Coffee kiosks want a machine to take a paper cup from under the spout and hand it to the guest, on a counter where staff work within arm's length. We sell through dealers, who fit the machine, teach it and repair it on site. We need a small six-axis collaborative robot arm with a holder for an eight-ounce cup: 55 mm across at the base, 77 mm under the rim, 92 mm tall. Between kiosks it does other light work, so it takes standard tools.

It is a premium product: cost matters, but a failed arm closes a kiosk. We machine, assemble and test in-house, and buy from foundries, forges, extruders, sheet-metal shops, moulders, printers, spring makers, gear cutters, electronics firms and coaters.

Our control box supplies the arm through a cable with an M12 power plug. The cable must leave through the counter or across it.

| Need | Target or limit |
|---|---|
| Volume | 3,000 a year |
| Payload at the tool face | 3 kg, moved and held |
| Reach from the base axis | 500 mm |
| Speed | 180°/s on the three axes nearest the foot, 360°/s on the others |
| Turning | base 300° each way, tool endless |
| Repeatability | ±0.1 mm |
| Drop of a resting tool on power loss | 20 mm at most |
| Push felt at the tool | 10 N |
| Mass with cable and cup holder | 13 kg at most |
| Foot | within a 150 mm circle; four M6 bolts and two 5 mm pins on a 110 mm circle |
| Tool face | ISO 9409-1-50-4-M6 |
| Supply | 48 V DC, 300 W at most |
| Surroundings | IP54, 0 to 50 °C |
| Safety | ISO 10218-1 |
| Exchange of any drive on site | 2 hours, hand tools |

## Design

**What the arm has to carry**

I set the upper arm at 243.55 mm and the forearm at 213.2 mm between axes. The wrist adds 85.35 mm, and the tool face stands 92.1 mm from the last cross axis. Stretched level, the tool axis lies 243.55 + 213.2 + 85.35 = 542 mm out when the tool points down. When it points outward, its face lies 549 mm out. Set diagonally between the two, the wrist brings the face to 243.55 + 213.2 + √(85.35² + 92.1²) = 582 mm.

There, 3 kg alone asks 3 × 9.81 × 0.582 = 17 Nm of the shoulder. With the links I estimate 35.5 Nm at the shoulder, 16.8 Nm at the elbow and 4.8 Nm at the wrist. I chose three drive sizes: two large, one middle and three small.

**Choices that shape the arm**

| Choice | Taken | Rejected, and why |
|---|---|---|
| Place of the motors | One complete drive in each joint | Belts from the elbow to the wrist: exchanging a wrist drive would mean opening the forearm and setting belts |
| Reducer | Strain wave | Planetary: 5 arcmin of play is 0.8 mm at 549 mm |
| Brake | Sprung pin that catches a star on the motor shaft | Friction brake: its magnet must lift the full clamp, about 200 N at the shoulder; the pin needs 1.6 N |
| Connections | Spigot, collar and radial screws under a rubber ring | Flange with M4 screws outside the 80 mm spigot: about 100 mm across instead of 90 |
| Wires | Through the joints, taking up turns by twisting | Outside loops: they snag and limit the turning |
| Cup holder | Passive fork | Powered fingers: a motor, more mass and a pinch point |

**Six drives in three sizes**

With the circular spline as output, a 100:1 gear gives 101:1. I assume 75% efficiency, so the large motor's 0.52 Nm becomes 0.52 × 101 × 0.75 = 39 Nm.

| Nm at the joint | Base, shoulder | Elbow | Wrists |
|---|---|---|---|
| Standing load with 3 kg | 35.5 at the shoulder | 16.8 | 4.8 |
| Motor, lasting / peak | 39 / 57 | 20 / 30 | 11 / 15 |
| Gear, average / repeated peak | 39 / 54 | 14 / 28 | 8 / 11 |
| Brake slips at | 58–72 | 39–49 | 15–19 |

The motors turn at 3,030 rpm in the base, shoulder and elbow and 6,060 rpm in the wrists. A crossed roller bearing in each joint carries the link loads, so the gear carries torque only.

**A brake that holds but spares the gear**

The star has five arms, so a resting joint turns at most 360 / 5 / 101 = 0.71° before the pin holds it. A rigid stop at speed could break the gear. The star is therefore clamped between friction faces and slips. At the shoulder, 200 N and an assumed friction of 0.18 give 0.18 × 200 × 16.0 mm = 0.58 Nm on the weakest path, or 58 Nm at the joint. That is above the 54 Nm peak.

**Housings that open toward the electronics**

Each housing is a barrel with a side port. A 6 mm bulkhead separates the greased gear from the motor. Brake, drive board and encoders lie under the lid.

The lid's seam is slanted. On the large housing it stands at 104 mm over the port, whose top is at 103 mm, and falls to 68 mm opposite. That is level with the motor's deck at 67.5 mm, so the brake and board can be reached from the side.

At 18,000 housings a year, die casting beats milling from solid. It asks for 1° of draft, straight cores, and seats machined along the drive's axis and the port's.

**Tubes sized by their threads**

The upper tube is 66 mm across with a 52 mm bore. Even 85 Nm bends it to only 85,000 × 33 / 572,500 = 5 MPa. Its 7 mm wall is there for the radial screws, which enter up to 6.3 mm.

**A foot for either cable route**

The foot is 128 mm across and 94 mm high. Its socket's mouth hangs 31 mm above the counter. The cable goes straight down, or is laid into a slotted side exit, for which its plug must be angled.

**Feeling a push, holding a cup**

A milled disc with three spokes, 3.8 mm wide and 5 mm thick, carries the tool flange and strain gauges.

The cup's diameter grows by 22 mm over 92 mm. The fork's seat is 69 to 73 mm wide and its mouth 65 to 69 mm. Lowered by 20 mm, the fork passes a standing cup with 0.2 mm to spare on each side; lifted, it seats the cup behind its tips. The spread of cups, printed forks and taught positions can use up that 0.2 mm, so the fork should be taught to go lower: at 25 mm it has 0.8 mm to spare on each side, to be tested with real cups.

**Materials and processes**

| Pieces | Material | Process |
|---|---|---|
| Housings, elbow bend | aluminium A380 | die-cast, machined, powder-coated |
| Foot, tubes, tool bracket, tool flange, gripper adapter | aluminium 6061-T6 | turned; foot, bracket and adapter also milled |
| Wire tubes, bearing carriers | aluminium 6061-T6 | turned; carriers also milled |
| Output flanges, sensor disc | aluminium 7075-T6 | turned; drilled or milled |
| Motor shafts | steel 42CrMo4 | turned, seal tracks hardened and ground |
| Brake pins | steel 42CrMo4 | turned, blackened |
| Brake stars | spring steel | stamped |
| Brake springs | stainless steel 304 | coiled |
| Friction collars | phosphor bronze | turned, one face ground |
| End plates | aluminium 5052-H32 | stamped |
| Socket plate | aluminium 5052-H32 | laser-cut |
| Lids, gripper shell | PC-ABS | moulded |
| Palm and fingers | PA12 | powder-printed, to suit each kiosk's cup |
| Flat rings | NBR | moulded |
| Slide rings | PTFE | cut as strip |
| Lid gaskets | closed-cell foam | die-cut |
| Drive boards, tool board | FR4 | placed, reflowed |

Motors, gears, bearings, seals, solenoids, encoder parts, slip ring and sockets are bought.

**Wires that turn with the joints**

Two power wires and a twisted data pair run from board to board through tubes with an 8 mm bore. Each length is tied with its joint in mid-range. The endless tool axis has a slip ring behind a 1.5 A fuse.

**Assembly and exchange**

1. Build each drive aside: motor from the lid side, gear from the output side, then brake, board and encoders.
2. Join the drives from the foot upward, threading the wires and tightening the radial screws.
3. Fit the tool end, draw the flat rings over the seams and close the lids.
4. Fit the cup holder, then calibrate.

A dealer undoes two connections to take out one drive. A bus plug doesn't pass the wire tube, so its contacts must come out of the plug first. I chose that for the slim hollow shaft. The exchange must be timed with it; if it takes over 2 hours, the plug must shrink or the bore grow.

**Check against the brief**

- **Volume:** the processes suit 3,000 a year; the arm is not costed.
- **Payload:** missed for endless holding. With the forearm level and 3 kg, the elbow carries 16.8 Nm against the gear's average limit of 14 Nm. It can move that load within its 28 Nm peak. Holder and full cup, about 0.45 kg, ask under 10 Nm. The large drives' gear, good for 39 Nm on average, is 80 mm across and doesn't fit the elbow's 75 mm housing, so the elbow must become a third large drive, with tube and bend to match. I estimate 0.8 kg more there, which takes 0.8 × 9.81 × 0.244 = 1.9 Nm of the shoulder's 3.5 Nm reserve; the shoulder's load must then be checked by weighing the links.
- **Reach:** met, 542 mm with the tool down and 549 mm with it outward.
- **Speed:** the drives are rated for 180 and 360°/s; to be tested under load.
- **Turning:** met, 360° each way at the base and endless at the tool. The life of the twisting wires is to be tested. The elbow stops at 160° each way, by software only, as no axis has a hard stop.
- **Repeatability:** to be tested.
- **Drop:** to be tested. With the wrist set diagonally, shoulder, elbow and first wrist joint together give (582 + 339 + 126) × 0.01244 = 13 mm. A turn of the second wrist joint can add a fraction of a millimetre, and elastic give and slip of the star come on top. The cup, 124 mm beyond the face, drops (673 + 429 + 216) × 0.01244 = 16.4 mm with the tool level; a star with four arms would let it drop 16.4 × 5/4 = 20.5 mm. Tests must show that give and slip stay within the other 3.6 mm and that the pin catches the star at full speed, where five arms leave it less time than four.
- **Push:** to be tested. Straight along the tool axis, 10 N strains the spokes by only about 11 millionths, so this is the sensor's weakest direction. The O-ring between tool flange and bracket bypasses the sensor, and its friction blurs small pushes. If 10 N is lost in that friction, the flange needs a softer seal; if the strain is too small to read, the disc needs thinner spokes.
- **Mass:** 11.4 kg with cable, holder and cup, and about 12.2 kg with the large elbow drive; to be weighed.
- **Foot and tool face:** met, 128 mm across, with both hole patterns.
- **Supply:** lifting at full speed takes 35.5 × 3.14 / 0.75 = 149 W at the shoulder, and 157 W with the heavier elbow's 1.9 Nm. Base and shoulder at peak torque and full speed would exceed 300 W, so the control box must limit them; to be tested.
- **IP54:** to be tested. At the four fixed tube seams a flat ring like the joints' would seal only on the collar side and leave the rest to the butted metal faces, so these seams have their own ring, which grips both sides. An O-ring seals the socket plate in the foot. It lies inside the plate's screws, so plate and foot still touch and carry the earth.
- **0 to 50 °C:** missed. A large motor loses 4.3² × 0.9 = 17 W at lasting torque. Over about 0.045 m² of housing at 10 W/m²K that is nearly 40 K of rise, too hot to touch on a hot day. A winding thermistor lets the drive cut back. A second one on the housing must bring the arm to rest on its brakes before the skin can burn, as less torque would let a held load sink. Its place, its input on the drive board and its limit are still to be worked out, and how much work that leaves at 50 °C has to be tested.
- **ISO 10218-1:** to be assessed. The axis limits in software must prove to be safety-rated, or the joints need hard stops.
- **Exchange in 2 hours:** to be tested.

Two more weak spots remain. In a hard stop with the shoulder going down, I estimate up to 84 Nm in its gear, against a momentary limit of about 86 Nm that the gear's maker must confirm; slip torque is therefore checked when each brake nut is set. A broken gear lets the arm fall, so the shoulder needs a weaker disc spring, its force still to be worked out: it may slip below the 54 Nm peak, but must hold 35.5 Nm and the heavier elbow with reserve and keep the drop within 20 mm. It lengthens the stop, which must be measured for the safety assessment. The lids' screws enter their posts by only 3 mm; the tightening torque that these threads bear over repeated openings is still to be worked out.

The model that follows still lacks three changes, and all hold up its release. Without the weaker disc spring and the housing thermistors people could be hurt; without the large elbow drive it misses your payload.

design.py (build123d, millimetres) builds the pieces and their assembly, and ends with product, the parts list, where each made piece names the folder of its shop programs. Part 1 of 3:

FILE: design.py
"""Six-axis collaborative arm, 3 kg payload and 500 mm reach, with a fork gripper for paper cups."""
from dataclasses import dataclass, replace
from functools import cache
from math import cos, radians, sin, tan

from build123d import *


# Axes
SHOULDER_HEIGHT = 151.85
UPPER_ARM = 243.55
FOREARM = 213.2
WRIST_OFFSET = 131.05
WRIST_LENGTH = 85.35
TOOL_OFFSET = 92.1
UPPER_OFFSET, FOREARM_OFFSET = 119.85, 27.05  # the tubes' centre lines beside the base axis
POSE = {"base": 0, "shoulder": -53, "elbow": 117, "wrist 1": -102, "wrist 2": 100, "wrist 3": -15}
FOOT_TURN = -123
ELBOW_LIMIT = 160  # the drive allows 360 each way, but here the forearm meets the shoulder
RATIO = 101  # a 100:1 strain wave gear whose circular spline is the output

# Screwed connections: a spigot in a collar, radial screws, a flat ring over all
BAND, NOSE, SEAM_GAP = 1.2, 1.5, 0.3  # under the flat ring
SLIDE_T, SLIDE_W, SLIDE_SWEEP = 0.5, 2.8, 359
RING_SQUEEZE, RING_GRIP = 0.2, 0.75  # the flat ring's bore and inner lip are moulded under size
PLAY, PILOT, PRESS, LEAD = 0.04, 0.02, 0.03, 0.5  # fits on diameter and their lead-in chamfer
PITCH = {2: 0.4, 3: 0.5, 4: 0.7, 6: 1.0}
CLEAR = {2: 2.4, 3: 3.4, 4: 4.5, 5: 5.5, 6: 6.6}
CAP_HEAD = {2: (3.8, 1.5), 3: (5.5, 2.5), 6: (10, 5)}  # ISO 4762: head, key
SUNK_HEAD, SUNK = {3: 5.6, 4: 7.5}, 0.15  # DIN 965 heads, and how far they lie below the face
MARK_D, MARK_DEPTH, MARK_Z = 1.5, 0.3, 2.5  # the dots by which spigot and collar are lined up

# Castings and mouldings
BLEND_R, PORT_STEP, BEAD, BEAD_EDGE, POCKET_D, POCKET_EDGE = 5, 0.3, 1.5, 2, 6.6, 0.8
RIB_R, RIB_H, RIB_END = 8, 1, 16  # the round ribs on the long side of the elbow's lid; their end is measured from its top
DRAFT, CAST_R, BULKHEAD, BARREL_WALL, BOSS_W, BRAKE_BOSS_W = 1, 1, 6, 2.5, 6.5, 8
LID_WALL, LID_DRAFT, LID_PLAY = 2, 1.5, 0.3
GASKET_W, GASKET_T, GASKET_SEAT, GASKET_SHIFT, GASKET_GAP = 2.9, 3, 2.1, 0.4, 0.65  # closed-cell EPDM, squeezed by 30%

# Parts that all joints share
BEARING_D, BEARING_OD, BEARING_W, BEARING_RING = 15, 24, 5, 17.9  # 6802
MOTOR_BEARING = BEARING_D, BEARING_OD, BEARING_W, BEARING_RING
FRONT_SEAT, REAR_SEAT = BEARING_OD + 0.01, BEARING_OD + PILOT  # the front bearing floats on its spring, the rear one is bonded
SHAFT_NOSE, SHAFT_BORE, SEAL_TRACK, ROTOR_SEAT, SHAFT_COLLAR, MAGNET_SEAT = 14, 11.5, 14.95, 17, 19, 13.5
NOSE_TRACK, THREAD_CREST = 13.95, 14.95  # within 14 h11 for the flange seal, and M15 x 0.5 6g for the brake nut
SEAL_OD, NOSE_SEAL_OD, SEAL_W, SEAL_LIP_D, HUB_D, HUB_H = 21, 20, 3, 18, 25, 3.5
TUBE_D, TUBE_BEARING_OD, TUBE_BEARING_W, TUBE_BEARING_RING = 10, 15, 4, 12.4  # F6700
TUBE_BEARING = TUBE_D, TUBE_BEARING_OD, TUBE_BEARING_W, TUBE_BEARING_RING
TUBE_BEARING_FLANGE, TUBE_BEARING_LIP = 16.5, 0.8
TUBE_STOCK, TUBE_BORE, TUBE_PRESS, TUBE_HUB_D, TUBE_HUB_H = 10.5, 8, 0.04, 15, 2  # wire tube
SPLINE_Z, SPLINE_SPIGOT, FLANGE_RIM, FLANGE_FLOOR = 1, 1.5, 2.5, 4
CARRIER_T, CARRIER_SPIGOT, CARRIER_HUB_H, CARRIER_BORE, PRELOAD_T = 3, 2, 1, 21, 1
GUARD_T, GUARD_H, GUARD_CUT = 1.3, 5, 12  # the wall that keeps the wires off the brake star
STAR_Z, STAR_T, STAR_HUB_R, STAR_TIP, STAR_ROOT, STAR_ARMS = 2.5, 1.5, 13, 3, 7, 5  # above the carrier
WASHER_D, WASHER_T, NUT_AF, NUT_H, NUT_PITCH = 24, 0.8, 18, 2, 0.5
PIN_D, PIN_PLAY, PIN_L, PIN_BORE, PIN_LIFT = 5, 0.05, 19, 23, 2
PIN_HEAD, PIN_HEAD_Z, PIN_HEAD_H, PIN_STEM, PIN_TOP = 8, 0.4, 1.5, 2.5, 4.3  # above the carrier, with the brake off
SOLENOID, SOLENOID_OHMS = (10, 12, 17), 60
SOLENOID_SCREWS = [(0, -4), (0, 4)]
READER, READER_X, READER_WINDOW = (10, 20, 3.5), 11.2, (4, 9)  # the readhead's plug passes the window
READER_SCREWS = [(9.5, -8), (9.5, 8)]
SLIP_RING_SCREWS = [(0, -11), (0, 11)]
CODE_RING_D, CODE_RING_Z, CODE_RING_H, OUTPUT_RING_H, READ_GAP, SET_SCREW = 24, 7.7, 2.5, 3.5, 0.3, 6
POST_AF, BOARD_POST, PLATE_POST, BOARD_T, PLATE_T = 5, 12, 10, 1.6, 1.5
POST_THREAD, POST_FLOOR = 5, 2.5  # a spacer's tapped depth, and what a short one keeps between thread and stud
PLATE_ARM, TIE_W, BOARD_BORE, LEAD_SLOT, LEAD_ANGLE = 7, 3, 12, 9, -22
BUS_NETS = ["+48V", "GND", "BUS_A", "BUS_B"]
SLIP_RING_NETS = ["+48V_TOOL", *BUS_NETS[1:]]
TOOL_NETS = ["AI2", "AI3", "DI1", "DI0", "+24V", "DO1", "DO0", "GND"]
TOOL_PLUGS = {"inputs": TOOL_NETS[:3], "io": TOOL_NETS[3:]}  # two small plugs, which pass the tool socket's hole
GAUGE_NETS = ["+3V3", *[f"GAUGE_{k}" for k in range(1, 7)], "HALF", "GND"]
ENCODER_NETS = ["+3V3", "GND", "SCK", "MISO", "MOSI", "CS_OUTPUT"]
MOTOR_NETS = ["PHASE_U", "PHASE_V", "PHASE_W", "T_MOTOR", "GND"]
STAR_TURN, KEY_ANGLE = 60, 162  # the star is drawn with the brake pin between two arms
DISC_Z = STAR_Z + STAR_T + WASHER_T


def slope(angle):
    return tan(radians(angle))


def polar(r, angle):
    return r * cos(radians(angle)), r * sin(radians(angle))


def circle_of(r, count, start=0):
    return [polar(r, start + k * 360 / count) for k in range(count)]


@dataclass(frozen=True)
class Size:
    """One joint size. z runs from the output seam toward the lid, and the side port points along +x."""
    name: str
    r: float
    wall: float
    port_z: float
    port: float
    collar: float
    spigot_r: float
    screw: int
    screws: int
    mouth_z: float
    mouth_angle: float
    lid_z: float
    lid_angle: float
    lid_edge: float
    bead_h: float
    post_r: float
    post_angle: float
    lid_post: float
    gear: int
    gear_r: float
    pitch_r: float
    spline_r: float
    spline_t: float
    brim_t: float
    seat_z: float
    gear_screw: int
    stator_r: float
    rotor_r: float
    stack: float
    winding: float
    motor_amps: float
    motor_ohms: float
    brake_angle: float
    disc_t: float
    disc_free: float
    disc_h: float
    lid_ribs: tuple = ()

    band_r = property(lambda s: s.r - BAND)
    room_r = property(lambda s: s.spigot_r + 2)
    screw_z = property(lambda s: s.collar / 2 - 0.1)
    screw_l = property(lambda s: 2 * s.screw + 2)
    screw_angles = property(lambda s: [(k + 0.5) * 360 / s.screws for k in range(s.screws)])
    thread_l = property(lambda s: s.screw_l - (s.band_r - s.spigot_r) + 1)
    gear_holes = property(lambda s: [polar(s.gear_r - 3, a) for a in s.screw_angles])
    spline_holes = property(lambda s: circle_of(s.spline_r - 3, s.screws))
    spline_top = property(lambda s: SPLINE_Z + s.spline_t)
    centring_r = property(lambda s: s.pitch_r + 2)
    tube_z = property(lambda s: -s.collar - TUBE_HUB_H)
    brim_z = property(lambda s: s.seat_z - s.brim_t)
    floor_z = property(lambda s: s.seat_z + BULKHEAD)
    seal_z = property(lambda s: s.seat_z - HUB_H + 1)
    front_z = property(lambda s: s.floor_z + PRELOAD_T)
    stack_z = property(lambda s: s.floor_z + 1 + s.winding)
    deck_z = property(lambda s: s.stack_z + s.stack + s.winding + 1 + CARRIER_SPIGOT)
    lead_z = property(lambda s: s.stack_z + s.stack + s.winding / 2)
    carrier_top = property(lambda s: s.deck_z + CARRIER_T)
    nut_z = property(lambda s: s.carrier_top + DISC_Z + s.disc_h)
    magnet_z = property(lambda s: s.carrier_top + CODE_RING_Z)
    board_z = property(lambda s: s.carrier_top + BOARD_POST)
    board_top = property(lambda s: s.board_z + BOARD_T)
    plate_z = property(lambda s: s.board_top + PLATE_POST)
    plate_top = property(lambda s: s.plate_z + PLATE_T)
    boss_z = property(lambda s: s.plate_top + s.lid_post)
    top_z = property(lambda s: s.mouth_z + s.r * slope(s.mouth_angle))
    deck_r = property(lambda s: s.post_r + 3.2)
    plate_r = property(lambda s: s.post_r - 9)
    board_flat = property(lambda s: s.post_r - 2)
    carrier_flat = property(lambda s: s.board_flat + 0.5)
    guard_r = property(lambda s: s.carrier_flat - 0.1)
    post_angles = property(lambda s: [s.post_angle, 180, -s.post_angle])
    posts = property(lambda s: [polar(s.post_r, a) for a in s.post_angles])
    brake_r = property(lambda s: s.stator_r + 4)
    brake_at = property(lambda s: polar(s.brake_r, s.brake_angle))
    brake_place = property(lambda s: Rot(0, 0, s.brake_angle) * Pos(s.brake_r, 0, 0))
    tie_r = property(lambda s: s.post_r - 6.5)
    socket_r = property(lambda s: s.post_r - 2.5)
    socket_angles = property(lambda s: {"port": s.post_angle + 35, "tube": 140, "brake": 87 + s.brake_angle / 2, "motor": 276})
    encoder_socket = property(lambda s: (s.board_flat - 3.5, 0))
    mouth = property(lambda s: Plane(Pos(0, 0, s.mouth_z) * Rot(0, -s.mouth_angle, 0)))
    lid_top = property(lambda s: Plane(Pos(0, 0, s.lid_z) * Rot(0, -s.lid_angle, 0)))

    def inner_r(self, z):
        return self.r - self.wall - (self.top_z - z) * slope(DRAFT)


SIZE2 = Size("Size 2", r=45, wall=3, port_z=58, port=UPPER_OFFSET - 58, collar=9.5, spigot_r=40, screw=4, screws=12,
             mouth_z=86, mouth_angle=22, lid_z=112, lid_angle=4, lid_edge=8, bead_h=6, post_r=37, post_angle=60, lid_post=8,
             gear=17, gear_r=40, pitch_r=21.5, spline_r=30, spline_t=6.5, brim_t=3, seat_z=27.5, gear_screw=25,
             stator_r=30, rotor_r=17, stack=20, winding=5, motor_amps=4.3, motor_ohms=0.9,
             brake_angle=240, disc_t=0.5, disc_free=1.15, disc_h=0.75)
SIZE1 = Size("Size 1", r=37.5, wall=2.5, port_z=47.5, port=52.7, collar=7, spigot_r=33, screw=3, screws=8,
             mouth_z=71, mouth_angle=22, lid_z=104, lid_angle=0, lid_edge=9, bead_h=5.5, post_r=30.5, post_angle=57, lid_post=14, lid_ribs=(143, -143),
             gear=14, gear_r=35, pitch_r=18, spline_r=25, spline_t=6, brim_t=2.5, seat_z=24.5, gear_screw=22,
             stator_r=25, rotor_r=14.5, stack=14, winding=3.5, motor_amps=2.3, motor_ohms=2.1,
             brake_angle=225, disc_t=0.45, disc_free=1.05, disc_h=0.7)
SIZE0 = Size("Size 0", r=31.5, wall=2.2, port_z=43.7, port=WRIST_LENGTH - 43.7, collar=7, spigot_r=27, screw=3, screws=6,
             mouth_z=73.5, mouth_angle=14, lid_z=88.5, lid_angle=4, lid_edge=5, bead_h=3.5, post_r=25, post_angle=52, lid_post=6,
             gear=11, gear_r=29, pitch_r=14, spline_r=21, spline_t=5, brim_t=2.5, seat_z=21, gear_screw=20,
             stator_r=19, rotor_r=12, stack=12, winding=2.5, motor_amps=2.3, motor_ohms=1.5,
             brake_angle=240, disc_t=0.35, disc_free=0.85, disc_h=0.6)
LONG0 = replace(SIZE0, port=WRIST_OFFSET - FOREARM_OFFSET - SIZE0.port_z)
SIZES = (SIZE2, SIZE1, SIZE0)

# Foot
FOOT_R, FOOT_H, FOOT_RIM, FOOT_NECK = 64, SHOULDER_HEIGHT - SIZE2.port_z, 20, 75
FOOT_BOLT_R, FOOT_BOLT_ANGLES = 55, (45, 135, 225, 315)
SCALLOP_Z, SCALLOP_ROOT, SCALLOP_R, SCALLOP_ANGLE = 25, 48, 10, 60
FOOT_RECESS_R, FOOT_RECESS_H, FOOT_BORE_R = 44, 46, 33.5  # room for an angled M12 power plug over a closed table
FOOT_PINS, FOOT_PIN_D, FOOT_PIN_DEPTH = circle_of(FOOT_BOLT_R, 2, 90), 5, 8
FOOT_SCREWS, SOCKET_PLATE_T = circle_of(40, 4), 2
SOCKET_SEAL_D = 70  # O-ring inside the plate's screws, with the tool seal's cord and groove
BASE_SOCKET_D, EARTH_AT = 16, (0, 24)
EXIT_D, EXIT_Z, EXIT_SLOT = 13, 8, 9  # the cable is laid into the side exit from below

# Tubes and elbow bend
BEND_X, BEND_Z = 50.3, UPPER_OFFSET - SIZE1.port_z - FOREARM_OFFSET
BEND_WALL, SPIGOT_WALL, UPPER_BORE_R, FOREARM_BORE_R = 3.5, 7, 26, 21


@dataclass(frozen=True)
class Tube:
    """An arm tube between two seams, with the joint size and the height of the flare at each end."""
    length: float
    r: float
    bore_r: float
    low: Size
    low_flare: float
    high: Size
    high_flare: float
    high_turn: float


UPPER_TUBE = Tube(UPPER_ARM - SIZE2.port - SIZE1.port, 33, UPPER_BORE_R, SIZE2, 15, SIZE1, 8, 0)
FOREARM_TUBE = Tube(FOREARM - BEND_X - SIZE0.port, 27, FOREARM_BORE_R, SIZE0, 8, SIZE0, 8, 180)
TUBE_LAND = 1.5

# Tool end, z from the last seam outward. Its face is ISO 9409-1-50-4-M6.
TOOL_FACE, TOOL_FLANGE_T = TOOL_OFFSET - SIZE0.port_z, 9
TOOL_BOLT_R, TOOL_BOLT_ANGLES, TOOL_PIN_D, TOOL_RECESS_D, TOOL_RECESS_H = 25, (45, 135, 225, 315), 6, 31.5, 6
TOOL_HOLES, TOOL_PIN_AT = [polar(TOOL_BOLT_R, a) for a in TOOL_BOLT_ANGLES], (TOOL_BOLT_R, 0)
SENSOR_Z, SENSOR_T, SENSOR_BORE, SENSOR_HUB_R, SENSOR_RIM_R, SPOKE_W = 26, 5, 8, 12, 19.5, 4
SENSOR_TOP = SENSOR_Z + SENSOR_T
RIM_R, RIM_THREAD, RIM_DRILL = 23.3, 6, 6.6
HUB_PINS, HUB_PIN_D, HUB_PIN_L, HUB_PIN_SLIP = circle_of(8, 2), 3, 8, 3.03  # tight in the flange, a slip fit in the flexure
TOOL_SEAL_D, TOOL_SEAL_CORD, TOOL_SEAL_Z, GROOVE_W, GROOVE_DEPTH = 36, 2, 35.9, 2.6, 1.6  # O-ring, squeezed by a fifth
RIM_HOLES, HUB_HOLES, LIP_R = circle_of(RIM_R, 6, 30), circle_of(8, 4, 45), 20
TOOL_POST, TOOL_BOARD_R, TOOL_BOARD_FLAT = 6, 26.5, 16
TOOL_BOARD_Z = SENSOR_Z - TOOL_POST
TOOL_SOCKET_Z, TOOL_SOCKET_D, TOOL_SOCKET_SEAT, TOOL_SOCKET_IN, TOOL_SOCKET_ANGLE = 21, 8, 30.8, 4.4, 270

# Gripper, z from the tool face outward and x up along the cup
CUP_Z, CUP_H, CUP_TOP_R, CUP_BASE_R, CUP_SEAT, CUP_WALL = 124, 92, 38.5, 27.5, 68, 0.4
FORK_T, PALM_W, PALM_END, FORK_W, FINGER_ROOT, FINGER_TIP = 16, 62, 104, 85, 56, 148
FORK_DROP = 18  # lowered so far along the cup's taper, the fork's mouth passes the cup
SHELL_BARREL, SHELL_END, SHELL_DRAFT = 31, 78, 1
SHELL_WALL, ADAPTER_T, ADAPTER_FLOOR = 2.5, 12, 6
SHELL_SCREWS = [Rot(0, 0, a) * Pos(SIZE0.r, 0, ADAPTER_T / 2 + 0.5) * Rot(0, 90, 0) for a in (90, 180, 270)]
ADAPTER_SLOTS = [(0, TOOL_PIN_D + 0.1), *[(a, CLEAR[6]) for a in TOOL_BOLT_ANGLES]]
PALM_SCREWS = [(0, -13), (0, 13)]
FINGER_SCREWS, FINGER_FLOOR = (82, 95), 3.5


def half_section(points, plane=Plane.XZ):
    """A sketch through (r, z) corners; a third number rounds that corner."""
    corners = [p for k, p in enumerate(points) if p[:2] != points[k - 1][:2]]
    with BuildSketch(plane) as sketch:
        with BuildLine():
            Polyline([p[:2] for p in corners], close=True)
        make_face()
        for r, z, radius in (p for p in corners if len(p) == 3):
            fillet(sketch.vertices().sort_by_distance((r, z, 0))[0], radius)
    return sketch.sketch


def ring_section(inner_r, outer_r, z0, z1):
    return half_section([(inner_r, z0), (outer_r, z0), (outer_r, z1), (inner_r, z1)])


def circles(places, d, z):
    with BuildSketch(Plane.XY.offset(z)) as sketch:
        with Locations(*places):
            Circle(d / 2)
    return sketch.sketch


def drill(places, d, z, depth):
    """Holes from the height z, upward if the depth is positive."""
    extrude(circles(places, d, z), depth, mode=Mode.SUBTRACT)


def screw_places(s, r):
    """The radial screws of a connection, at radius r, each with its z pointing outward."""
    return [Rot(0, 0, a) * Pos(r, 0, -s.screw_z) * Rot(0, 90, 0) for a in s.screw_angles]


def mark_place(r):
    return Pos(r, 0, -MARK_Z) * Rot(0, 90, 0)


def axis_of(place):
    return Axis(place.position, Plane(place).z_dir)


def port_place(x, z):
    return Plane(origin=(x, 0, z), x_dir=(0, 0, 1), z_dir=(1, 0, 0)).location


def cut_collar(s, seam):
    """Machines a collar that ends at the seam: seat of the flat ring, bore and countersunk holes."""
    axis, deep = axis_of(seam), -s.collar - 1
    revolve(seam * ring_section(s.band_r, s.r + 1, -s.collar, 0), axis, mode=Mode.SUBTRACT)
    bore = [(0, deep), (s.spigot_r, deep), (s.spigot_r, -LEAD), (s.spigot_r + LEAD, 0), (0, 0)]
    revolve(seam * half_section(bore), axis, mode=Mode.SUBTRACT)
    sink_collar(s, seam)


def sink_collar(s, seam):
    with Locations([seam * place for place in screw_places(s, s.band_r + SUNK)]):
        CounterSinkHole(CLEAR[s.screw] / 2, SUNK_HEAD[s.screw] / 2 + 2 * SUNK, 5, 90)
    with Locations(seam * mark_place(s.band_r)):
        Hole(MARK_D / 2, MARK_DEPTH)


def tap_spigot(s, seam, depth, pilot=0):
    with Locations([seam * place for place in screw_places(s, s.spigot_r)]):
        Hole(s.screw / 2, depth)
        if pilot:
            Hole((s.screw - PITCH[s.screw]) / 2, depth + pilot)
    with Locations(seam * mark_place(s.spigot_r)):
        Hole(MARK_D / 2, MARK_DEPTH)


def spigot_outline(s):
    r = s.spigot_r - PLAY / 2
    return [(r - LEAD, -s.collar), (r, LEAD - s.collar), (r, 0)]


def port_core(s, seam, length, stock=0.4):
    """The cored room behind a collar, which narrows inward."""
    r = s.spigot_r - stock
    with BuildPart() as core:
        revolve(seam * half_section([(0, 2), (r, 2), (r - (length + 2) * slope(DRAFT), -length), (0, -length)]), axis_of(seam))
    return core.part


@cache
def housing_skin(s, stock=0):
    """Barrel and side port with their blend, cut on the slant for the lid."""
    with BuildPart() as skin:
        extrude(Rot(0, 0, 180) * circles([(0, 0)], 2 * s.r, SEAM_GAP - stock), s.top_z + 3 * BLEND_R)
        with BuildSketch(Plane(port_place(0, s.port_z))):
            Circle(s.r - PORT_STEP)
        extrude(amount=s.port + stock)
        fillet(skin.edges().filter_by(GeomType.BSPLINE), min(BLEND_R, s.port - s.collar - s.r - 0.15))
        split(bisect_by=s.mouth, keep=Keep.BOTTOM)
    return skin.part


@cache
def motor_room(s, stock=0):
    """The cored room under the lid: it reaches down round the motor barrel, between four bosses."""
    barrel_r, deck, top = s.stator_r + BARREL_WALL, s.deck_z + stock, s.top_z + 2
    depth = deck - s.floor_z
    with BuildPart() as room:
        revolve(half_section([(0, deck), (barrel_r, deck), (barrel_r + depth * slope(DRAFT), s.floor_z, CAST_R),
                              (s.inner_r(s.floor_z), s.floor_z, CAST_R), (s.inner_r(top), top), (0, top)]), Axis.Z)
        with BuildSketch(Plane.XY.offset(deck)):
            for angle in (*s.post_angles, s.brake_angle):
                with Locations(Rot(0, 0, angle) * Pos((s.stator_r + s.r) / 2, 0)):
                    Rectangle(s.r - s.stator_r, BRAKE_BOSS_W if angle == s.brake_angle else BOSS_W)
        extrude(amount=-depth - 1, taper=-DRAFT, mode=Mode.SUBTRACT)
        with BuildSketch(Plane.XY.offset(s.deck_z + 1)):
            with Locations(Rot(0, 0, LEAD_ANGLE) * Pos(s.stator_r + 1, 0)):
                Rectangle(7, LEAD_SLOT)
        extrude(amount=s.stack_z + s.stack - s.deck_z - 1, taper=2 * DRAFT)
    return room.part


@cache
def port_room(s):
    """The cored room in the side port, which opens into the motor room above the gear."""
    low, top = s.floor_z + 1.5, s.top_z + 10
    with BuildPart() as room:
        add(port_core(s, port_place(s.port, s.port_z), s.port - 2))
        barrel = [(0, 0), (s.r - 0.2, 0), (s.r - 0.2, s.seat_z + 2), (s.inner_r(low) - 0.3, low), (s.inner_r(top) - 0.3, top), (0, top)]
        revolve(Rot(0, 0, 180) * half_section(barrel), Axis.Z, mode=Mode.SUBTRACT)
    return room.part


def make_housing(s):
    hub_z, bearing_z = s.seat_z - HUB_H, s.floor_z - BEARING_W
    with BuildPart() as housing:
        add(housing_skin(s))
        add(motor_room(s), mode=Mode.SUBTRACT)
        add(port_room(s), mode=Mode.SUBTRACT)
        bores = [(0, 0), (s.room_r, 0), (s.room_r, s.brim_z - 1), (s.gear_r, s.brim_z - 1), (s.gear_r, s.seat_z),
                 (HUB_D / 2, s.seat_z), (HUB_D / 2, hub_z), (SEAL_LIP_D / 2, hub_z), (SEAL_LIP_D / 2, s.seal_z),
                 (SEAL_OD / 2, s.seal_z), (SEAL_OD / 2, bearing_z), (FRONT_SEAT / 2, bearing_z),
                 (FRONT_SEAT / 2, s.floor_z - LEAD), (BEARING_OD / 2 + LEAD, s.floor_z),
                 (s.stator_r - 1, s.floor_z), (s.stator_r - 1, s.stack_z), (s.stator_r, s.stack_z),
                 (s.stator_r, s.deck_z - LEAD), (s.stator_r + LEAD, s.deck_z), (0, s.deck_z)]
        revolve(half_section(bores), Axis.Z, mode=Mode.SUBTRACT)
        revolve(ring_section(s.band_r, s.r + 1, 0, NOSE), Axis.Z, mode=Mode.SUBTRACT)
        cut_collar(s, port_place(s.port, s.port_z))
        drill(s.gear_holes, 3, s.seat_z, BULKHEAD + 1)
        drill(s.posts, 3, s.deck_z, -6)
        drill(s.posts, 2.5, s.deck_z, -8)
        drill([s.brake_at], PIN_D, s.deck_z, -PIN_BORE)
    return housing.part


def lid_dome(s, inset):
    """The lid's drafted side and sloping top with their round edge, set in from the outside."""
    low, high = 2 * s.mouth_z - s.top_z - 5, s.lid_z + 10
    r = s.r - inset + 0.2
    with BuildPart() as dome:
        revolve(half_section([(0, low), (r + (s.mouth_z - low) * slope(DRAFT), low), (r - (high - s.mouth_z) * slope(DRAFT), high), (0, high)]), Axis.Z)
        split(bisect_by=s.lid_top.offset(-inset), keep=Keep.BOTTOM)
        fillet(dome.faces().sort_by(Axis.Z)[-1].edges(), s.lid_edge - inset)
    return dome.part


@cache
def lid_skin(s):
    """The lid from outside: dome, bead round the rim, ribs and three screw pockets."""
    low, high = 2 * s.mouth_z - s.top_z - 5, s.lid_z + 10
    r = s.r + BEAD
    with BuildPart() as skin:
        revolve(half_section([(0, low), (r + (s.mouth_z - low) * slope(DRAFT), low), (r - (high - s.mouth_z) * slope(DRAFT), high), (0, high)]), Axis.Z)
        split(bisect_by=s.mouth.offset(GASKET_GAP + s.bead_h), keep=Keep.BOTTOM)
        fillet(skin.faces().sort_by(Axis.Z)[-1].edges(), BEAD_EDGE)
        add(lid_dome(s, 0))
        for angle in s.lid_ribs:
            place, end = Rot(0, 0, angle + 180) * Pos(RIB_R - RIB_H - s.r, 0), s.lid_z - RIB_END
            revolve(place * half_section([(0, low), (RIB_R + (end - low) * slope(DRAFT), low), (RIB_R, end, RIB_R - 1), (0, end)]), axis_of(place))
        split(bisect_by=s.mouth.offset(GASKET_GAP), keep=Keep.TOP)
        extrude(circles(s.posts, POCKET_D, s.boss_z + LID_WALL), 15, taper=-LID_DRAFT, mode=Mode.SUBTRACT)
        fillet(skin.edges(Select.NEW), POCKET_EDGE)
    return skin.part


@cache
def lid_room(s):
    """The gasket's rebate and the room inside the lid, less the three screw bosses that are tied to its wall."""
    with BuildPart() as room:
        extrude(circles([(0, 0)], 2 * (s.r + LID_PLAY), s.lid_z), -s.lid_z + s.floor_z)
        split(bisect_by=s.mouth.offset(GASKET_SEAT), keep=Keep.BOTTOM)
        split(bisect_by=s.mouth.offset(-1), keep=Keep.TOP)
        add(lid_dome(s, LID_WALL))
        with BuildSketch(Plane.XY.offset(s.boss_z)):
            with Locations([Rot(0, 0, a) * Pos(s.post_r + 5, 0) for a in s.post_angles]):
                SlotCenterToCenter(10, POCKET_D + 2.8)
        extrude(amount=15, taper=-LID_DRAFT, mode=Mode.SUBTRACT)
        extrude(circles(s.posts, CLEAR[3], s.boss_z), LID_WALL)
    return room.part


def make_lid(s):
    with BuildPart() as lid:
        add(lid_skin(s))
        add(lid_room(s), mode=Mode.SUBTRACT)
    return lid.part


def make_lid_gasket(s):
    stretch, r = 1 / cos(radians(s.mouth_angle)), s.r + LID_PLAY - GASKET_SHIFT
    with BuildPart() as gasket:
        with BuildSketch():
            with Locations((GASKET_SHIFT, 0)):
                Ellipse(r * stretch, r)
                Ellipse(r * stretch - GASKET_W, r - GASKET_W, mode=Mode.SUBTRACT)
        extrude(amount=GASKET_T)
    return gasket.part


def make_flat_ring(s, fixed=False):
    """Over a joint it runs on the slide ring; over a fixed tube seam it grips both sides."""
    low, high, step = 0.1 - s.collar, NOSE - 0.1, -SLIDE_W / 2 - 0.1
    outside, bore, lip = s.r + 0.2, s.band_r - RING_SQUEEZE, s.band_r + SLIDE_T - RING_SQUEEZE / 2
    grip = s.band_r - RING_GRIP
    end = [(grip, high), (grip, high - 1), (bore, high - 1.6)] if fixed else [(lip, high), (lip, step), (bore, step)]
    with BuildPart() as ring:
        revolve(half_section([(outside, low), (outside, high), *end, (bore, low + 1.6), (grip, low + 1), (grip, low)]), Axis.Z)
    return ring.part


def make_ring(bore, outside, height):
    """Any plain ring: washers, rotors and magnets."""
    with BuildPart() as ring:
        revolve(ring_section(bore / 2, outside / 2, 0, height), Axis.Z)
    return ring.part


def make_slide_ring(s):
    """A strip whose ends butt; it is opened to go into its seat, where the flat ring holds it."""
    with BuildPart() as ring:
        revolve(ring_section(s.band_r, s.band_r + SLIDE_T, 0, SLIDE_W), Axis.Z, SLIDE_SWEEP)
    return ring.part


def flange_outline(s):
    """Outside and inside of the output flange, each from its back to the gear."""
    rim_r, floor = s.room_r - SEAM_GAP, SPLINE_Z - SEAL_W
    outside = [(TUBE_HUB_D / 2 - LEAD, s.tube_z), (TUBE_HUB_D / 2, s.tube_z + LEAD), (TUBE_HUB_D / 2, -s.collar),
               *spigot_outline(s), (rim_r, 0), (rim_r, FLANGE_RIM)]
    inside = [(TUBE_D / 2, s.tube_z), (TUBE_D / 2, floor), (NOSE_SEAL_OD / 2, floor),
              (NOSE_SEAL_OD / 2, SPLINE_Z - LEAD), (NOSE_SEAL_OD / 2 + LEAD, SPLINE_Z), (s.spline_r, SPLINE_Z),
              (s.spline_r, FLANGE_RIM - LEAD), (s.spline_r + LEAD, FLANGE_RIM)]
    return outside, inside


def turned_section(outside, inside):
    return half_section(outside + inside[::-1])


def make_output_flange(s):
    with BuildPart() as flange:
        revolve(turned_section(*flange_outline(s)), Axis.Z)
        drill(s.spline_holes, CLEAR[3], -s.collar, s.collar + SPLINE_Z)
        drill(s.spline_holes, 6, SPLINE_Z - FLANGE_FLOOR, -s.collar)
        tap_spigot(s, Location(), s.thread_l, 3 * PITCH[s.screw])
    return flange.part


def wire_tube_outline(s):
    """One end is pressed into the flange up to its shoulder; the other carries encoder ring and bearing."""
    start, end, shoulder, step = s.tube_z, s.plate_top, SPLINE_Z - SEAL_W, s.board_top + 1
    press_r, seat_r, r, bore_r = (TUBE_D + TUBE_PRESS) / 2, (TUBE_D - PILOT) / 2, TUBE_STOCK / 2, TUBE_BORE / 2
    outside = [(press_r - 0.3, start), (press_r, start + LEAD), (press_r, shoulder), (r, shoulder),
               (r, step - LEAD), (seat_r, step), (seat_r, end - 0.3), (seat_r - 0.3, end)]
    return outside, [(bore_r + 0.3, start), (bore_r, start + 0.3), (bore_r, end - 0.3), (bore_r + 0.3, end)]


def make_wire_tube(s):
    with BuildPart() as tube:
        revolve(turned_section(*wire_tube_outline(s)), Axis.Z)
    return tube.part


def shaft_outline(s):
    """Wave generator and bearings slip over the seals' tracks and the thread, and are tight on their own seats only."""
    start, end = SPLINE_Z - SEAL_W + 0.5, s.magnet_z + CODE_RING_H
    nose_r, track_r, seat_r = (SHAFT_NOSE + PRESS) / 2, SEAL_TRACK / 2, BEARING_D / 2 + 0.005
    rotor_r, magnet_r = (ROTOR_SEAT - PLAY) / 2, (MAGNET_SEAT - PLAY) / 2
    tip_r, crest_r = NOSE_TRACK / 2, THREAD_CREST / 2
    front, rear, run_out = s.front_z - BEARING_W, s.carrier_top - BEARING_W, s.carrier_top + DISC_Z
    outside = [(tip_r - 0.3, start), (tip_r, start + LEAD), (tip_r, SPLINE_Z), (nose_r, SPLINE_Z + LEAD),
               (nose_r, s.spline_top + 2), (track_r - 0.2, s.spline_top + 2),
               (track_r, s.spline_top + 3), (track_r, front - LEAD), (seat_r, front), (seat_r, s.front_z), (rotor_r, s.front_z),
               (rotor_r, s.front_z + 1), (SHAFT_COLLAR / 2, s.front_z + 1), (SHAFT_COLLAR / 2, s.stack_z), (rotor_r, s.stack_z),
               (rotor_r, rear - LEAD), (rotor_r - 0.2, rear), (seat_r, rear), (seat_r, run_out - LEAD),
               (crest_r, run_out), (crest_r, s.magnet_z - 0.3), (crest_r - 0.3, s.magnet_z),
               (magnet_r, s.magnet_z), (magnet_r, end - 0.3), (magnet_r - 0.3, end)]
    return outside, [(SHAFT_BORE / 2, start), (SHAFT_BORE / 2, end)]


def make_motor_shaft(s):
    with BuildPart() as shaft:
        revolve(turned_section(*shaft_outline(s)), Axis.Z)
    return shaft.part


def carrier_outline(s):
    spigot_r, top = s.stator_r - PLAY / 2, CARRIER_T + CARRIER_HUB_H
    outside = [(spigot_r - LEAD, -CARRIER_SPIGOT), (spigot_r, LEAD - CARRIER_SPIGOT), (spigot_r, 0), (s.deck_r, 0), (s.deck_r, CARRIER_T),
               (s.guard_r, CARRIER_T), (s.guard_r, CARRIER_T + GUARD_H)]
    inside = [(REAR_SEAT / 2 + LEAD, -CARRIER_SPIGOT), (REAR_SEAT / 2, LEAD - CARRIER_SPIGOT), (REAR_SEAT / 2, CARRIER_T),
              (CARRIER_BORE / 2, CARRIER_T), (CARRIER_BORE / 2, top), (s.guard_r - GUARD_T, top), (s.guard_r - GUARD_T, CARRIER_T + GUARD_H)]
    return outside, inside


def make_bearing_carrier(s):
    with BuildPart() as carrier:
        revolve(turned_section(*carrier_outline(s)), Axis.Z)
        split(bisect_by=Plane.YZ.offset(s.carrier_flat), keep=Keep.BOTTOM)
        with BuildSketch(Plane.XY.offset(CARRIER_T)):
            SlotArc(Edge.make_circle(s.guard_r, start_angle=s.post_angle, end_angle=360 - s.post_angle), GUARD_CUT)
        extrude(amount=GUARD_H, mode=Mode.SUBTRACT)
        drill(s.posts, CLEAR[3], 0, CARRIER_T)
        drill([s.brake_at], CLEAR[PIN_D], 0, CARRIER_T)
    return carrier.part


def star_corners(s):
    """The brake star's outline as (x, y, corner radius); its arms stop short of the pin's stem, and taper, to spring when they strike."""
    tip, corners = s.brake_r - PIN_STEM / 2 - 0.75, []
    for k in range(STAR_ARMS):
        turn = Rot(0, 0, k * 360 / STAR_ARMS)
        arm = [(STAR_HUB_R - 1, -STAR_ROOT / 2, 3), (tip, -STAR_TIP / 2, 1), (tip, STAR_TIP / 2, 1), (STAR_HUB_R - 1, STAR_ROOT / 2, 3),
               (*polar(STAR_HUB_R, 180 / STAR_ARMS), 6)]
        corners += [(*tuple((turn * Pos(x, y)).position)[:2], radius) for x, y, radius in arm]
    return corners


def make_brake_star(s):
    with BuildPart() as star:
        extrude(half_section(star_corners(s), Plane.XY), STAR_T, dir=(0, 0, 1))
        drill([(0, 0)], BEARING_D + 0.1, 0, STAR_T)
    return star.part


WASHER_BORE, PIN_R, PIN_SHOULDER = BEARING_D + 0.2, (PIN_D - PIN_PLAY) / 2, PIN_HEAD_Z + PIN_HEAD_H
COLLAR_OUTLINE = ([(8.75, 0), (8.75, STAR_Z - 1), (WASHER_D / 2, STAR_Z - 1), (WASHER_D / 2, STAR_Z)],
                  [(WASHER_BORE / 2, 0), (WASHER_BORE / 2, STAR_Z)])
PIN_OUTLINE = [(PIN_R - 0.3, -PIN_L), (PIN_R, 0.3 - PIN_L), (PIN_R, PIN_HEAD_Z), (PIN_HEAD / 2, PIN_HEAD_Z), (PIN_HEAD / 2, PIN_SHOULDER),
               (PIN_STEM / 2, PIN_SHOULDER), (PIN_STEM / 2, PIN_TOP - 0.3), (PIN_STEM / 2 - 0.3, PIN_TOP)]
SPRING_D, SPRING_WIRE, SPRING_COILS, SPRING_FREE = 4.5, 0.35, 7, 13  # 1 N with the brake on, 1.6 N with it off


def make_friction_collar():
    with BuildPart() as collar:
        revolve(turned_section(*COLLAR_OUTLINE), Axis.Z)
    return collar.part


def make_brake_pin():
    with BuildPart() as pin:
        revolve(half_section([(0, -PIN_L), *PIN_OUTLINE, (0, PIN_TOP)]), Axis.Z)
    return pin.part


def make_brake_spring():
    return make_ring(SPRING_D - 2 * SPRING_WIRE, SPRING_D, PIN_BORE + CARRIER_T - PIN_L)


def solenoid_holes(s):
    return [tuple((s.brake_place * Pos(*at)).position)[:2] for at in SOLENOID_SCREWS]


def plate_slots(s):
    """Radius, start and sweep of the slots that let the plate's middle follow the wire tube."""
    rings = [r for r in (17, 20.5, 24) if r < s.plate_r - 3]
    return [(r, 60 * k + 120 * n + 12, 96) for k, r in enumerate(rings) for n in range(3)]


def make_end_plate(s):
    with BuildPart() as plate:
        with BuildSketch() as outline:
            Circle(s.plate_r)
            with Locations([Rot(0, 0, a) * Pos((s.post_r - 0.3) / 2, 0) for a in s.post_angles]):
                SlotCenterToCenter(s.post_r - 0.3, PLATE_ARM)
            with Locations(s.brake_place * Pos(-5, 0)):
                RectangleRounded(16, SOLENOID[1] + 2, 2)
            fillet([v for v in outline.vertices() if abs(Vector(v).length - s.plate_r) < 0.01 and abs(v.Y) > 0.01], 2)
            Circle((TUBE_BEARING_OD + PLAY) / 2, mode=Mode.SUBTRACT)
            with Locations((READER_X, 0)):
                RectangleRounded(*READER_WINDOW, 1, mode=Mode.SUBTRACT)
            for r, start, sweep_angle in plate_slots(s):
                SlotArc(Edge.make_circle(r, start_angle=start, end_angle=start + sweep_angle), PLATE_T, mode=Mode.SUBTRACT)
            with Locations([Rot(0, 0, a) * Pos(s.tie_r + side * 2, 0) for a in s.post_angles[:2] for side in (1, -1)]):
                RectangleRounded(PLATE_T, TIE_W, 0.5, mode=Mode.SUBTRACT)
        extrude(amount=PLATE_T)
        drill(s.posts, CLEAR[3], 0, PLATE_T)
        drill(READER_SCREWS + SLIP_RING_SCREWS + solenoid_holes(s), CLEAR[2], 0, PLATE_T)
    return plate.part


def make_drive_board(s):
    with BuildPart() as board:
        with BuildSketch():
            Circle(s.deck_r)
            split(bisect_by=Plane.YZ.offset(s.board_flat), keep=Keep.BOTTOM)
            with Locations(s.brake_place * Pos(2, 0)):
                RectangleRounded(SOLENOID[0] + 5.2, SOLENOID[1] + 1.2, 3.5, mode=Mode.SUBTRACT)
            Circle(BOARD_BORE / 2, mode=Mode.SUBTRACT)
        extrude(amount=BOARD_T)
        drill(s.posts, 3.2, 0, BOARD_T)
    return board.part


def foot_outline():
    s = SIZE2
    outside = [(FOOT_R - LEAD, 0), (FOOT_R, LEAD), (FOOT_R, FOOT_RIM, 20), (s.r, FOOT_NECK, 30), (s.r, FOOT_H - s.collar),
               (s.band_r, FOOT_H - s.collar), (s.band_r, FOOT_H)]
    inside = [(FOOT_RECESS_R + LEAD, 0), (FOOT_RECESS_R, LEAD), (FOOT_RECESS_R, FOOT_RECESS_H), (FOOT_BORE_R, FOOT_RECESS_H),
              (FOOT_BORE_R, FOOT_H - s.collar - 1), (s.spigot_r, FOOT_H - s.collar - 1), (s.spigot_r, FOOT_H - LEAD), (s.spigot_r + LEAD, FOOT_H)]
    return outside, inside


def scallop_corners():
    """A bolt scallop on +x: two flanks that meet in a round root."""
    apex = SCALLOP_ROOT + SCALLOP_R - SCALLOP_R / sin(radians(SCALLOP_ANGLE))
    x, y = polar(32, SCALLOP_ANGLE)
    return [(apex + x, y), (apex, 0, SCALLOP_R), (apex + x, -y)]


def make_foot():
    with BuildPart() as foot:
        revolve(turned_section(*foot_outline()), Axis.Z)
        groove_r = SOCKET_SEAL_D / 2 - 0.1
        revolve(ring_section(groove_r, groove_r + GROOVE_W, FOOT_RECESS_H, FOOT_RECESS_H + GROOVE_DEPTH), Axis.Z, mode=Mode.SUBTRACT)
        sink_collar(SIZE2, Pos(0, 0, FOOT_H))
        wide = scallop_corners()[0][1]
        scallop = half_section([(FOOT_R + 5, wide), *scallop_corners(), (FOOT_R + 5, -wide)], Plane.XY.offset(SCALLOP_Z))
        for angle in FOOT_BOLT_ANGLES:
            extrude(Rot(0, 0, angle) * scallop, FOOT_NECK, dir=(0, 0, 1), mode=Mode.SUBTRACT)
        drill([polar(FOOT_BOLT_R, a) for a in FOOT_BOLT_ANGLES], CLEAR[6], 0, SCALLOP_Z)
        drill(FOOT_PINS, FOOT_PIN_D, 0, FOOT_PIN_DEPTH)
        drill(FOOT_PINS, FOOT_PIN_D - 0.2, 0, FOOT_PIN_DEPTH + 1)
        drill(FOOT_SCREWS, 3, FOOT_RECESS_H, 7)
        drill(FOOT_SCREWS, 2.5, FOOT_RECESS_H, 9)
        with Locations(Pos(FOOT_R, 0, EXIT_Z) * Rot(0, 90, 0)):
            Hole(EXIT_D / 2, FOOT_R - FOOT_RECESS_R + 2)
        with BuildSketch():
            Rectangle(FOOT_R, EXIT_SLOT, align=(Align.MIN, Align.CENTER))
        extrude(amount=EXIT_Z, mode=Mode.SUBTRACT)
    return foot.part


def make_socket_plate():
    with BuildPart() as plate:
        revolve(ring_section(BASE_SOCKET_D / 2 + 0.1, FOOT_RECESS_R - 0.5, 0, SOCKET_PLATE_T), Axis.Z)
        drill([*FOOT_SCREWS, EARTH_AT], CLEAR[3], 0, SOCKET_PLATE_T)
    return plate.part


def tube_outline(t):
    def end(s, flare):
        return [*spigot_outline(s), (s.band_r, 0), (s.band_r, NOSE), (s.r, NOSE), (s.r, NOSE + TUBE_LAND), (t.r, flare, 3)]

    outside = end(t.low, t.low_flare) + [(p[0], t.length - p[1], *p[2:]) for p in end(t.high, t.high_flare)[::-1]]
    mouth_r = t.low.spigot_r - SPIGOT_WALL
    first, last = -t.low.collar, t.length + t.high.collar
    mouth = [(mouth_r, first), (mouth_r, 6), (t.bore_r, 12)] if mouth_r > t.bore_r else [(t.bore_r + LEAD, first), (t.bore_r, first + LEAD)]
    return outside, [*mouth, (t.bore_r, last - LEAD), (t.bore_r + LEAD, last)]


def tube_seams(t):
    return [(t.low, Location()), (t.high, Pos(0, 0, t.length) * Rot(180, 0, t.high_turn))]


def make_arm_tube(t):
    with BuildPart() as tube:
        revolve(turned_section(*tube_outline(t)), Axis.Z)
        for s, seam in tube_seams(t):
            tap_spigot(s, seam, SPIGOT_WALL + 1)
    return tube.part


BEND_SEAMS = [(SIZE1, Location()), (SIZE0, port_place(BEND_X, -BEND_Z))]


@cache
def bend_skin(inset=0):
    """A quarter turn that tapers from the elbow's diameter to the wrist's, lofted through a fan of circles."""
    hinge_x, hinge_z, steps = BEND_X - SIZE0.collar, -SIZE1.collar, 8
    with BuildPart() as skin:
        for k in range(steps + 1):
            angle = 90 * k / steps
            share = sin(radians(angle)) ** 2
            arm = hinge_x + (BEND_Z + hinge_z - hinge_x) * share
            with BuildSketch(Plane(Pos(hinge_x, 0, hinge_z) * Rot(0, -angle, 0) * Pos(-arm, 0, 0))):
                Circle(SIZE1.r + (SIZE0.r - SIZE1.r) * share - inset)
        loft()
    return skin.part


@cache
def bend_rooms():
    """The two straight cores that meet inside the bend."""
    rooms = []
    for (s, seam), length in zip(BEND_SEAMS, (BEND_Z + SIZE0.r, BEND_X + SIZE1.r)):
        with BuildPart() as room:
            add(bend_skin(BEND_WALL))
            extrude(seam * circles([(0, 0)], 2 * s.r, -s.collar), s.collar + 3)
            add(port_core(s, seam, length), mode=Mode.INTERSECT)
        rooms.append(room.part)
    return rooms


def make_elbow_bend():
    with BuildPart() as bend:
        add(bend_skin())
        for s, seam in BEND_SEAMS:
            extrude(seam * circles([(0, 0)], 2 * s.band_r, -s.collar), s.collar)
        for room in bend_rooms():
            add(room, mode=Mode.SUBTRACT)
        for s, seam in BEND_SEAMS:
            cut_collar(s, seam)
    return bend.part


def bracket_outline():
    s, end = SIZE0, TOOL_FACE - TOOL_FLANGE_T - 0.5
    outside = [(s.band_r, 0), (s.band_r, s.collar), (s.r, s.collar), (s.r, end - LEAD), (s.r - LEAD, end)]
    return outside, [(s.spigot_r + LEAD, 0), (s.spigot_r, LEAD), (s.spigot_r, SENSOR_TOP), (LIP_R, SENSOR_TOP),
                     (LIP_R, end - 1), (LIP_R + LEAD, end)]


TOOL_SOCKET = Rot(0, 0, TOOL_SOCKET_ANGLE) * Pos(TOOL_SOCKET_SEAT, 0, TOOL_SOCKET_Z) * Rot(0, 90, 0)


def make_tool_bracket():
    with BuildPart() as bracket:
        revolve(turned_section(*bracket_outline()), Axis.Z)
        sink_collar(SIZE0, Rot(180, 0, 0))
        drill(RIM_HOLES, 3, SENSOR_TOP, RIM_THREAD)
        drill(RIM_HOLES, 2.5, SENSOR_TOP, RIM_DRILL)
        with Locations(TOOL_SOCKET):
            Hole(TOOL_SOCKET_D / 2, 6)
        extrude(TOOL_SOCKET * circles([(0, 0)], 12, 0), 2, mode=Mode.SUBTRACT)
    return bracket.part


def flexure_outline():
    r = SIZE0.spigot_r - PLAY / 2
    return [(r, 0), (r, SENSOR_T - LEAD), (r - LEAD, SENSOR_T)], [(SENSOR_BORE / 2, 0), (SENSOR_BORE / 2, SENSOR_T)]


WINDOW_R, WINDOW_W, WINDOW_SWEEP = (SENSOR_HUB_R + SENSOR_RIM_R) / 2, SENSOR_RIM_R - SENSOR_HUB_R, 78
SPOKE_ANGLES = (30, 150, 270)


def make_sensor_flexure():
    with BuildPart() as flexure:
        revolve(turned_section(*flexure_outline()), Axis.Z)
        with BuildSketch():
            for spoke in SPOKE_ANGLES:
                start = spoke + 60 - WINDOW_SWEEP / 2
                SlotArc(Edge.make_circle(WINDOW_R, start_angle=start, end_angle=start + WINDOW_SWEEP), WINDOW_W)
        extrude(amount=SENSOR_T, mode=Mode.SUBTRACT)
        drill(RIM_HOLES + HUB_HOLES, CLEAR[3], 0, SENSOR_T)
        drill(HUB_PINS, HUB_PIN_SLIP, 0, SENSOR_T)
    return flexure.part


def make_gauge_foil():
    with BuildPart() as foil:
        with BuildSketch():
            Circle(SENSOR_HUB_R)
            Circle(SENSOR_HUB_R - 1, mode=Mode.SUBTRACT)
            with Locations([Rot(0, 0, a) * Pos(WINDOW_R - 0.3, 0) for a in SPOKE_ANGLES]):
                Rectangle(WINDOW_W + 0.6, SPOKE_W - 0.6)
        extrude(amount=0.3)
    return foil.part


def tool_flange_outline():
    r, back, pilot_r, floor = SIZE0.r, TOOL_FACE - TOOL_FLANGE_T, (SENSOR_BORE - PLAY) / 2, TOOL_FACE - TOOL_RECESS_H
    outside = [(pilot_r - LEAD, SENSOR_TOP - 2), (pilot_r, SENSOR_TOP - 2 + LEAD), (pilot_r, SENSOR_TOP), (SENSOR_HUB_R, SENSOR_TOP),
               (LIP_R - 0.4, SENSOR_TOP + 2), (LIP_R - 0.4, back), (r - LEAD, back), (r, back + LEAD), (r, TOOL_FACE - 1), (r - 1, TOOL_FACE)]
    inside = [(0, SENSOR_TOP - 2), (0, floor), (TOOL_RECESS_D / 2, floor), (TOOL_RECESS_D / 2, TOOL_FACE - LEAD), (TOOL_RECESS_D / 2 + LEAD, TOOL_FACE)]
    return outside, inside


def make_tool_flange():
    with BuildPart() as flange:
        revolve(turned_section(*tool_flange_outline()), Axis.Z)
        drill(TOOL_HOLES, 6, TOOL_FACE, -TOOL_FLANGE_T)
        drill([TOOL_PIN_AT], TOOL_PIN_D, TOOL_FACE, -TOOL_RECESS_H)
        drill(HUB_HOLES, 3, SENSOR_TOP, 6)
        drill(HUB_HOLES, 2.5, SENSOR_TOP, 8)
        drill(HUB_PINS, HUB_PIN_D, SENSOR_TOP, HUB_PIN_L / 2)
        revolve(ring_section(LIP_R - GROOVE_DEPTH, LIP_R, TOOL_SEAL_Z - GROOVE_W / 2, TOOL_SEAL_Z + GROOVE_W / 2), Axis.Z, mode=Mode.SUBTRACT)
    return flange.part


TOOL_POSTS = RIM_HOLES[1::2]
# The tool board's side-entry sockets: place, and the way that the mouth faces
TOOL_SOCKETS = {"bus": (-12, -12, 0), "io": (-3.2, -1, 90), "inputs": (4.8, -1, 90), "gauges": (16.5, -3.5, 90)}


def make_tool_board():
    """Its parts face the last joint, so it lies turned over about x."""
    with BuildPart() as board:
        with BuildSketch():
            Circle(TOOL_BOARD_R)
            split(bisect_by=Plane.XZ.offset(-TOOL_BOARD_FLAT), keep=Keep.TOP)
        extrude(amount=BOARD_T)
        drill([(x, -y) for x, y in TOOL_POSTS], 3.2, 0, BOARD_T)
    return board.part

CUP_PLACE = Pos(-CUP_SEAT, 0, CUP_Z) * Rot(0, 90, 0)
CUP_OUTLINE = [(0, 0), (CUP_BASE_R, 0), (CUP_TOP_R, CUP_H), (0, CUP_H)]


def cut_cup_seat():
    revolve(CUP_PLACE * half_section(CUP_OUTLINE), axis_of(CUP_PLACE), mode=Mode.SUBTRACT)


def finger_screws(side, out):
    return [Pos(0, side * (PALM_W / 2 + out), z) * Rot(-90 * side, 0, 0) for z in FINGER_SCREWS]


def adapter_outline():
    r, pilot_r = SIZE0.r - SHELL_WALL - 0.2, (TOOL_RECESS_D - PLAY) / 2
    return [(pilot_r - LEAD, -3), (pilot_r, LEAD - 3), (pilot_r, 0), (r, 0), (r - ADAPTER_T * slope(SHELL_DRAFT), ADAPTER_T)]


def make_gripper_adapter():
    """It mates with ISO 9409-1-50-4-M6."""
    with BuildPart() as adapter:
        revolve(half_section([(0, -3), *adapter_outline(), (0, ADAPTER_T)]), Axis.Z)
        with BuildSketch():
            for angle, width in ADAPTER_SLOTS:
                with Locations(Rot(0, 0, angle) * Pos(TOOL_BOLT_R + 5, 0)):
                    SlotCenterToCenter(10, width)
        extrude(amount=ADAPTER_T, mode=Mode.SUBTRACT)
        drill(TOOL_HOLES, 11, ADAPTER_FLOOR, ADAPTER_T)
        with Locations(SHELL_SCREWS):
            Hole(1.5, 9)
            Hole(1.25, 10.5)
    return adapter.part


def shell_body(inset):
    """A drafted barrel with two sloping faces that close to the fork's thickness."""
    r, end = SIZE0.r - inset, SHELL_END - inset
    with BuildPart() as body:
        revolve(half_section([(0, 0), (r, 0), (r - end * slope(SHELL_DRAFT), end), (0, end)]), Axis.Z)
        for side in (1, -1):
            wedge = [(SIZE0.r + 1, SHELL_BARREL - 2), (FORK_T / 2, SHELL_END), (2 * SIZE0.r, SHELL_END)]
            extrude(half_section([(side * (x - 1.1 * inset), z) for x, z in wedge]), PALM_W, both=True, mode=Mode.SUBTRACT)
    return body.part


def shell_room():
    with BuildPart() as room:
        add(shell_body(SHELL_WALL))
        extrude(circles(TOOL_HOLES, CAP_HEAD[6][0] + 0.7, 0), ADAPTER_T + 0.5, taper=DRAFT)
    return room.part


def make_gripper_shell():
    with BuildPart() as shell:
        add(shell_body(0))
        add(shell_room(), mode=Mode.SUBTRACT)
        drill(PALM_SCREWS, CLEAR[3], SHELL_END, -SHELL_WALL)
        with Locations([at * Pos(0, 0, SUNK) for at in SHELL_SCREWS]):
            CounterSinkHole(CLEAR[3] / 2, SUNK_HEAD[3] / 2 + 2 * SUNK, 4, 90)
    return shell.part


def make_gripper_palm():
    with BuildPart() as palm:
        with BuildSketch(Plane.XY.offset(SHELL_END)):
            Rectangle(FORK_T, PALM_W)
        extrude(amount=PALM_END - SHELL_END)
        cut_cup_seat()
        drill(PALM_SCREWS, 2.2, SHELL_END, 8)
        with Locations(finger_screws(1, 0) + finger_screws(-1, 0)):
            Hole(1.1, 7)
    return palm.part


def make_gripper_finger(side):
    """The fork slides round the cup's narrower middle and lifts it into the seat, where the tips keep it."""
    inner, outer = PALM_W / 2, FORK_W / 2
    outline = [(inner, FINGER_ROOT), (inner + 1.5, FINGER_ROOT), (outer, CUP_Z - 10, 60), (outer, CUP_Z + 10, 30),
               (outer - 2.5, FINGER_TIP, 1.5), (outer - 6, FINGER_TIP, 1.5), (inner, FINGER_TIP - 10)]
    with BuildPart() as finger:
        extrude(half_section([(side * p[0], *p[1:]) for p in outline], Plane.YZ), FORK_T / 2, both=True)
        cut_cup_seat()
        mouth = half_section([(h - CUP_SEAT + FORK_DROP, side * r) for r, h in CUP_OUTLINE], Plane.XY.offset(CUP_Z))
        extrude(mouth, CUP_TOP_R, dir=(0, 0, 1), mode=Mode.SUBTRACT)
        with Locations(finger_screws(side, outer - inner)):
            CounterBoreHole(CLEAR[3] / 2, 3.1, outer - inner - FINGER_FLOOR, outer - inner + 1)
    return finger.part


def make_paper_cup():
    foot_r = CUP_BASE_R + (CUP_TOP_R - CUP_BASE_R) * 5 / CUP_H - CUP_WALL
    with BuildPart() as cup:
        revolve(half_section([(CUP_BASE_R - CUP_WALL, 0), (CUP_BASE_R, 0), (CUP_TOP_R, CUP_H), (CUP_TOP_R - CUP_WALL, CUP_H),
                              (foot_r, 5 + CUP_WALL), (0, 5 + CUP_WALL), (0, 5), (foot_r, 5)]), Axis.Z)
        with BuildSketch(Plane.XZ):
            with Locations((CUP_TOP_R + 0.6, CUP_H - 0.5)):
                Circle(1.3)
        revolve(axis=Axis.Z)
    return cup.part


# Bought parts, to their catalogue sizes

def make_stator(s):
    bore, top = s.rotor_r + 0.5, s.stack + s.winding
    with BuildPart() as stator:
        revolve(ring_section(bore, s.stator_r - PLAY / 2, 0, s.stack), Axis.Z)
        revolve(half_section([(bore + 1, -s.winding, 1), (s.stator_r - 1.5, -s.winding, 1), (s.stator_r - 1.5, top, 1), (bore + 1, top, 1)]), Axis.Z)
    return stator.part


def make_flexspline(s):
    with BuildPart() as hat:
        revolve(half_section([(s.pitch_r - 0.5, SPLINE_Z + 0.5), (s.pitch_r, SPLINE_Z + 0.5), (s.pitch_r, s.seat_z - 1.5),
                              (s.gear_r - 6, s.seat_z - 1.5), (s.gear_r - 6, s.brim_z), (s.gear_r - PILOT / 2, s.brim_z),
                              (s.gear_r - PILOT / 2, s.seat_z - LEAD), (s.gear_r - LEAD, s.seat_z), (s.gear_r - 6, s.seat_z),
                              (s.gear_r - 6, s.seat_z - 1), (s.pitch_r - 0.5, s.seat_z - 1)]), Axis.Z)
        drill(s.gear_holes, CLEAR[3], s.brim_z, s.brim_t)
    return hat.part


def make_circular_spline(s):
    """Its spigot centres it in the main bearing's inner ring."""
    r, spigot_r, top = s.spline_r - PLAY / 2, s.centring_r - PILOT / 2, s.spline_top + SPLINE_SPIGOT
    with BuildPart() as ring:
        revolve(half_section([(s.pitch_r + 0.1, SPLINE_Z), (r - LEAD, SPLINE_Z), (r, SPLINE_Z + LEAD), (r, s.spline_top), (spigot_r, s.spline_top),
                              (spigot_r, top - 0.3), (spigot_r - 0.3, top), (s.pitch_r + 0.7, top), (s.pitch_r + 0.7, s.spline_top),
                              (s.pitch_r + 0.1, s.spline_top)]), Axis.Z)
        drill(s.spline_holes, CLEAR[3], SPLINE_Z, s.spline_t)
    return ring.part


def make_wave_generator(s):
    with BuildPart() as cam:
        revolve(ring_section(SHAFT_NOSE / 2, s.pitch_r - 0.55, SPLINE_Z + 0.5, s.spline_top), Axis.Z)
        revolve(ring_section(SHAFT_NOSE / 2, SHAFT_NOSE / 2 + 3, s.spline_top, s.spline_top + 2), Axis.Z)
    return cam.part


def raceway(s, gap):
    """The line between the crossed roller bearing's rings, with the rollers' ridge."""
    r, middle = s.gear_r - 8 + gap, (s.spline_top + 1 + s.brim_z) / 2
    return [(r, middle - 2.5), (r + 2.5, middle), (r, middle + 2.5), (r, s.brim_z)]


def make_main_bearing_outer(s):
    low, r = s.spline_top + 1, s.gear_r - PILOT / 2
    with BuildPart() as ring:
        revolve(half_section([(s.gear_r - 7.95, low), *raceway(s, 0.05), (r, s.brim_z), (r, low)]), Axis.Z)
        drill(s.gear_holes, CLEAR[3], low, s.brim_z)
    return ring.part
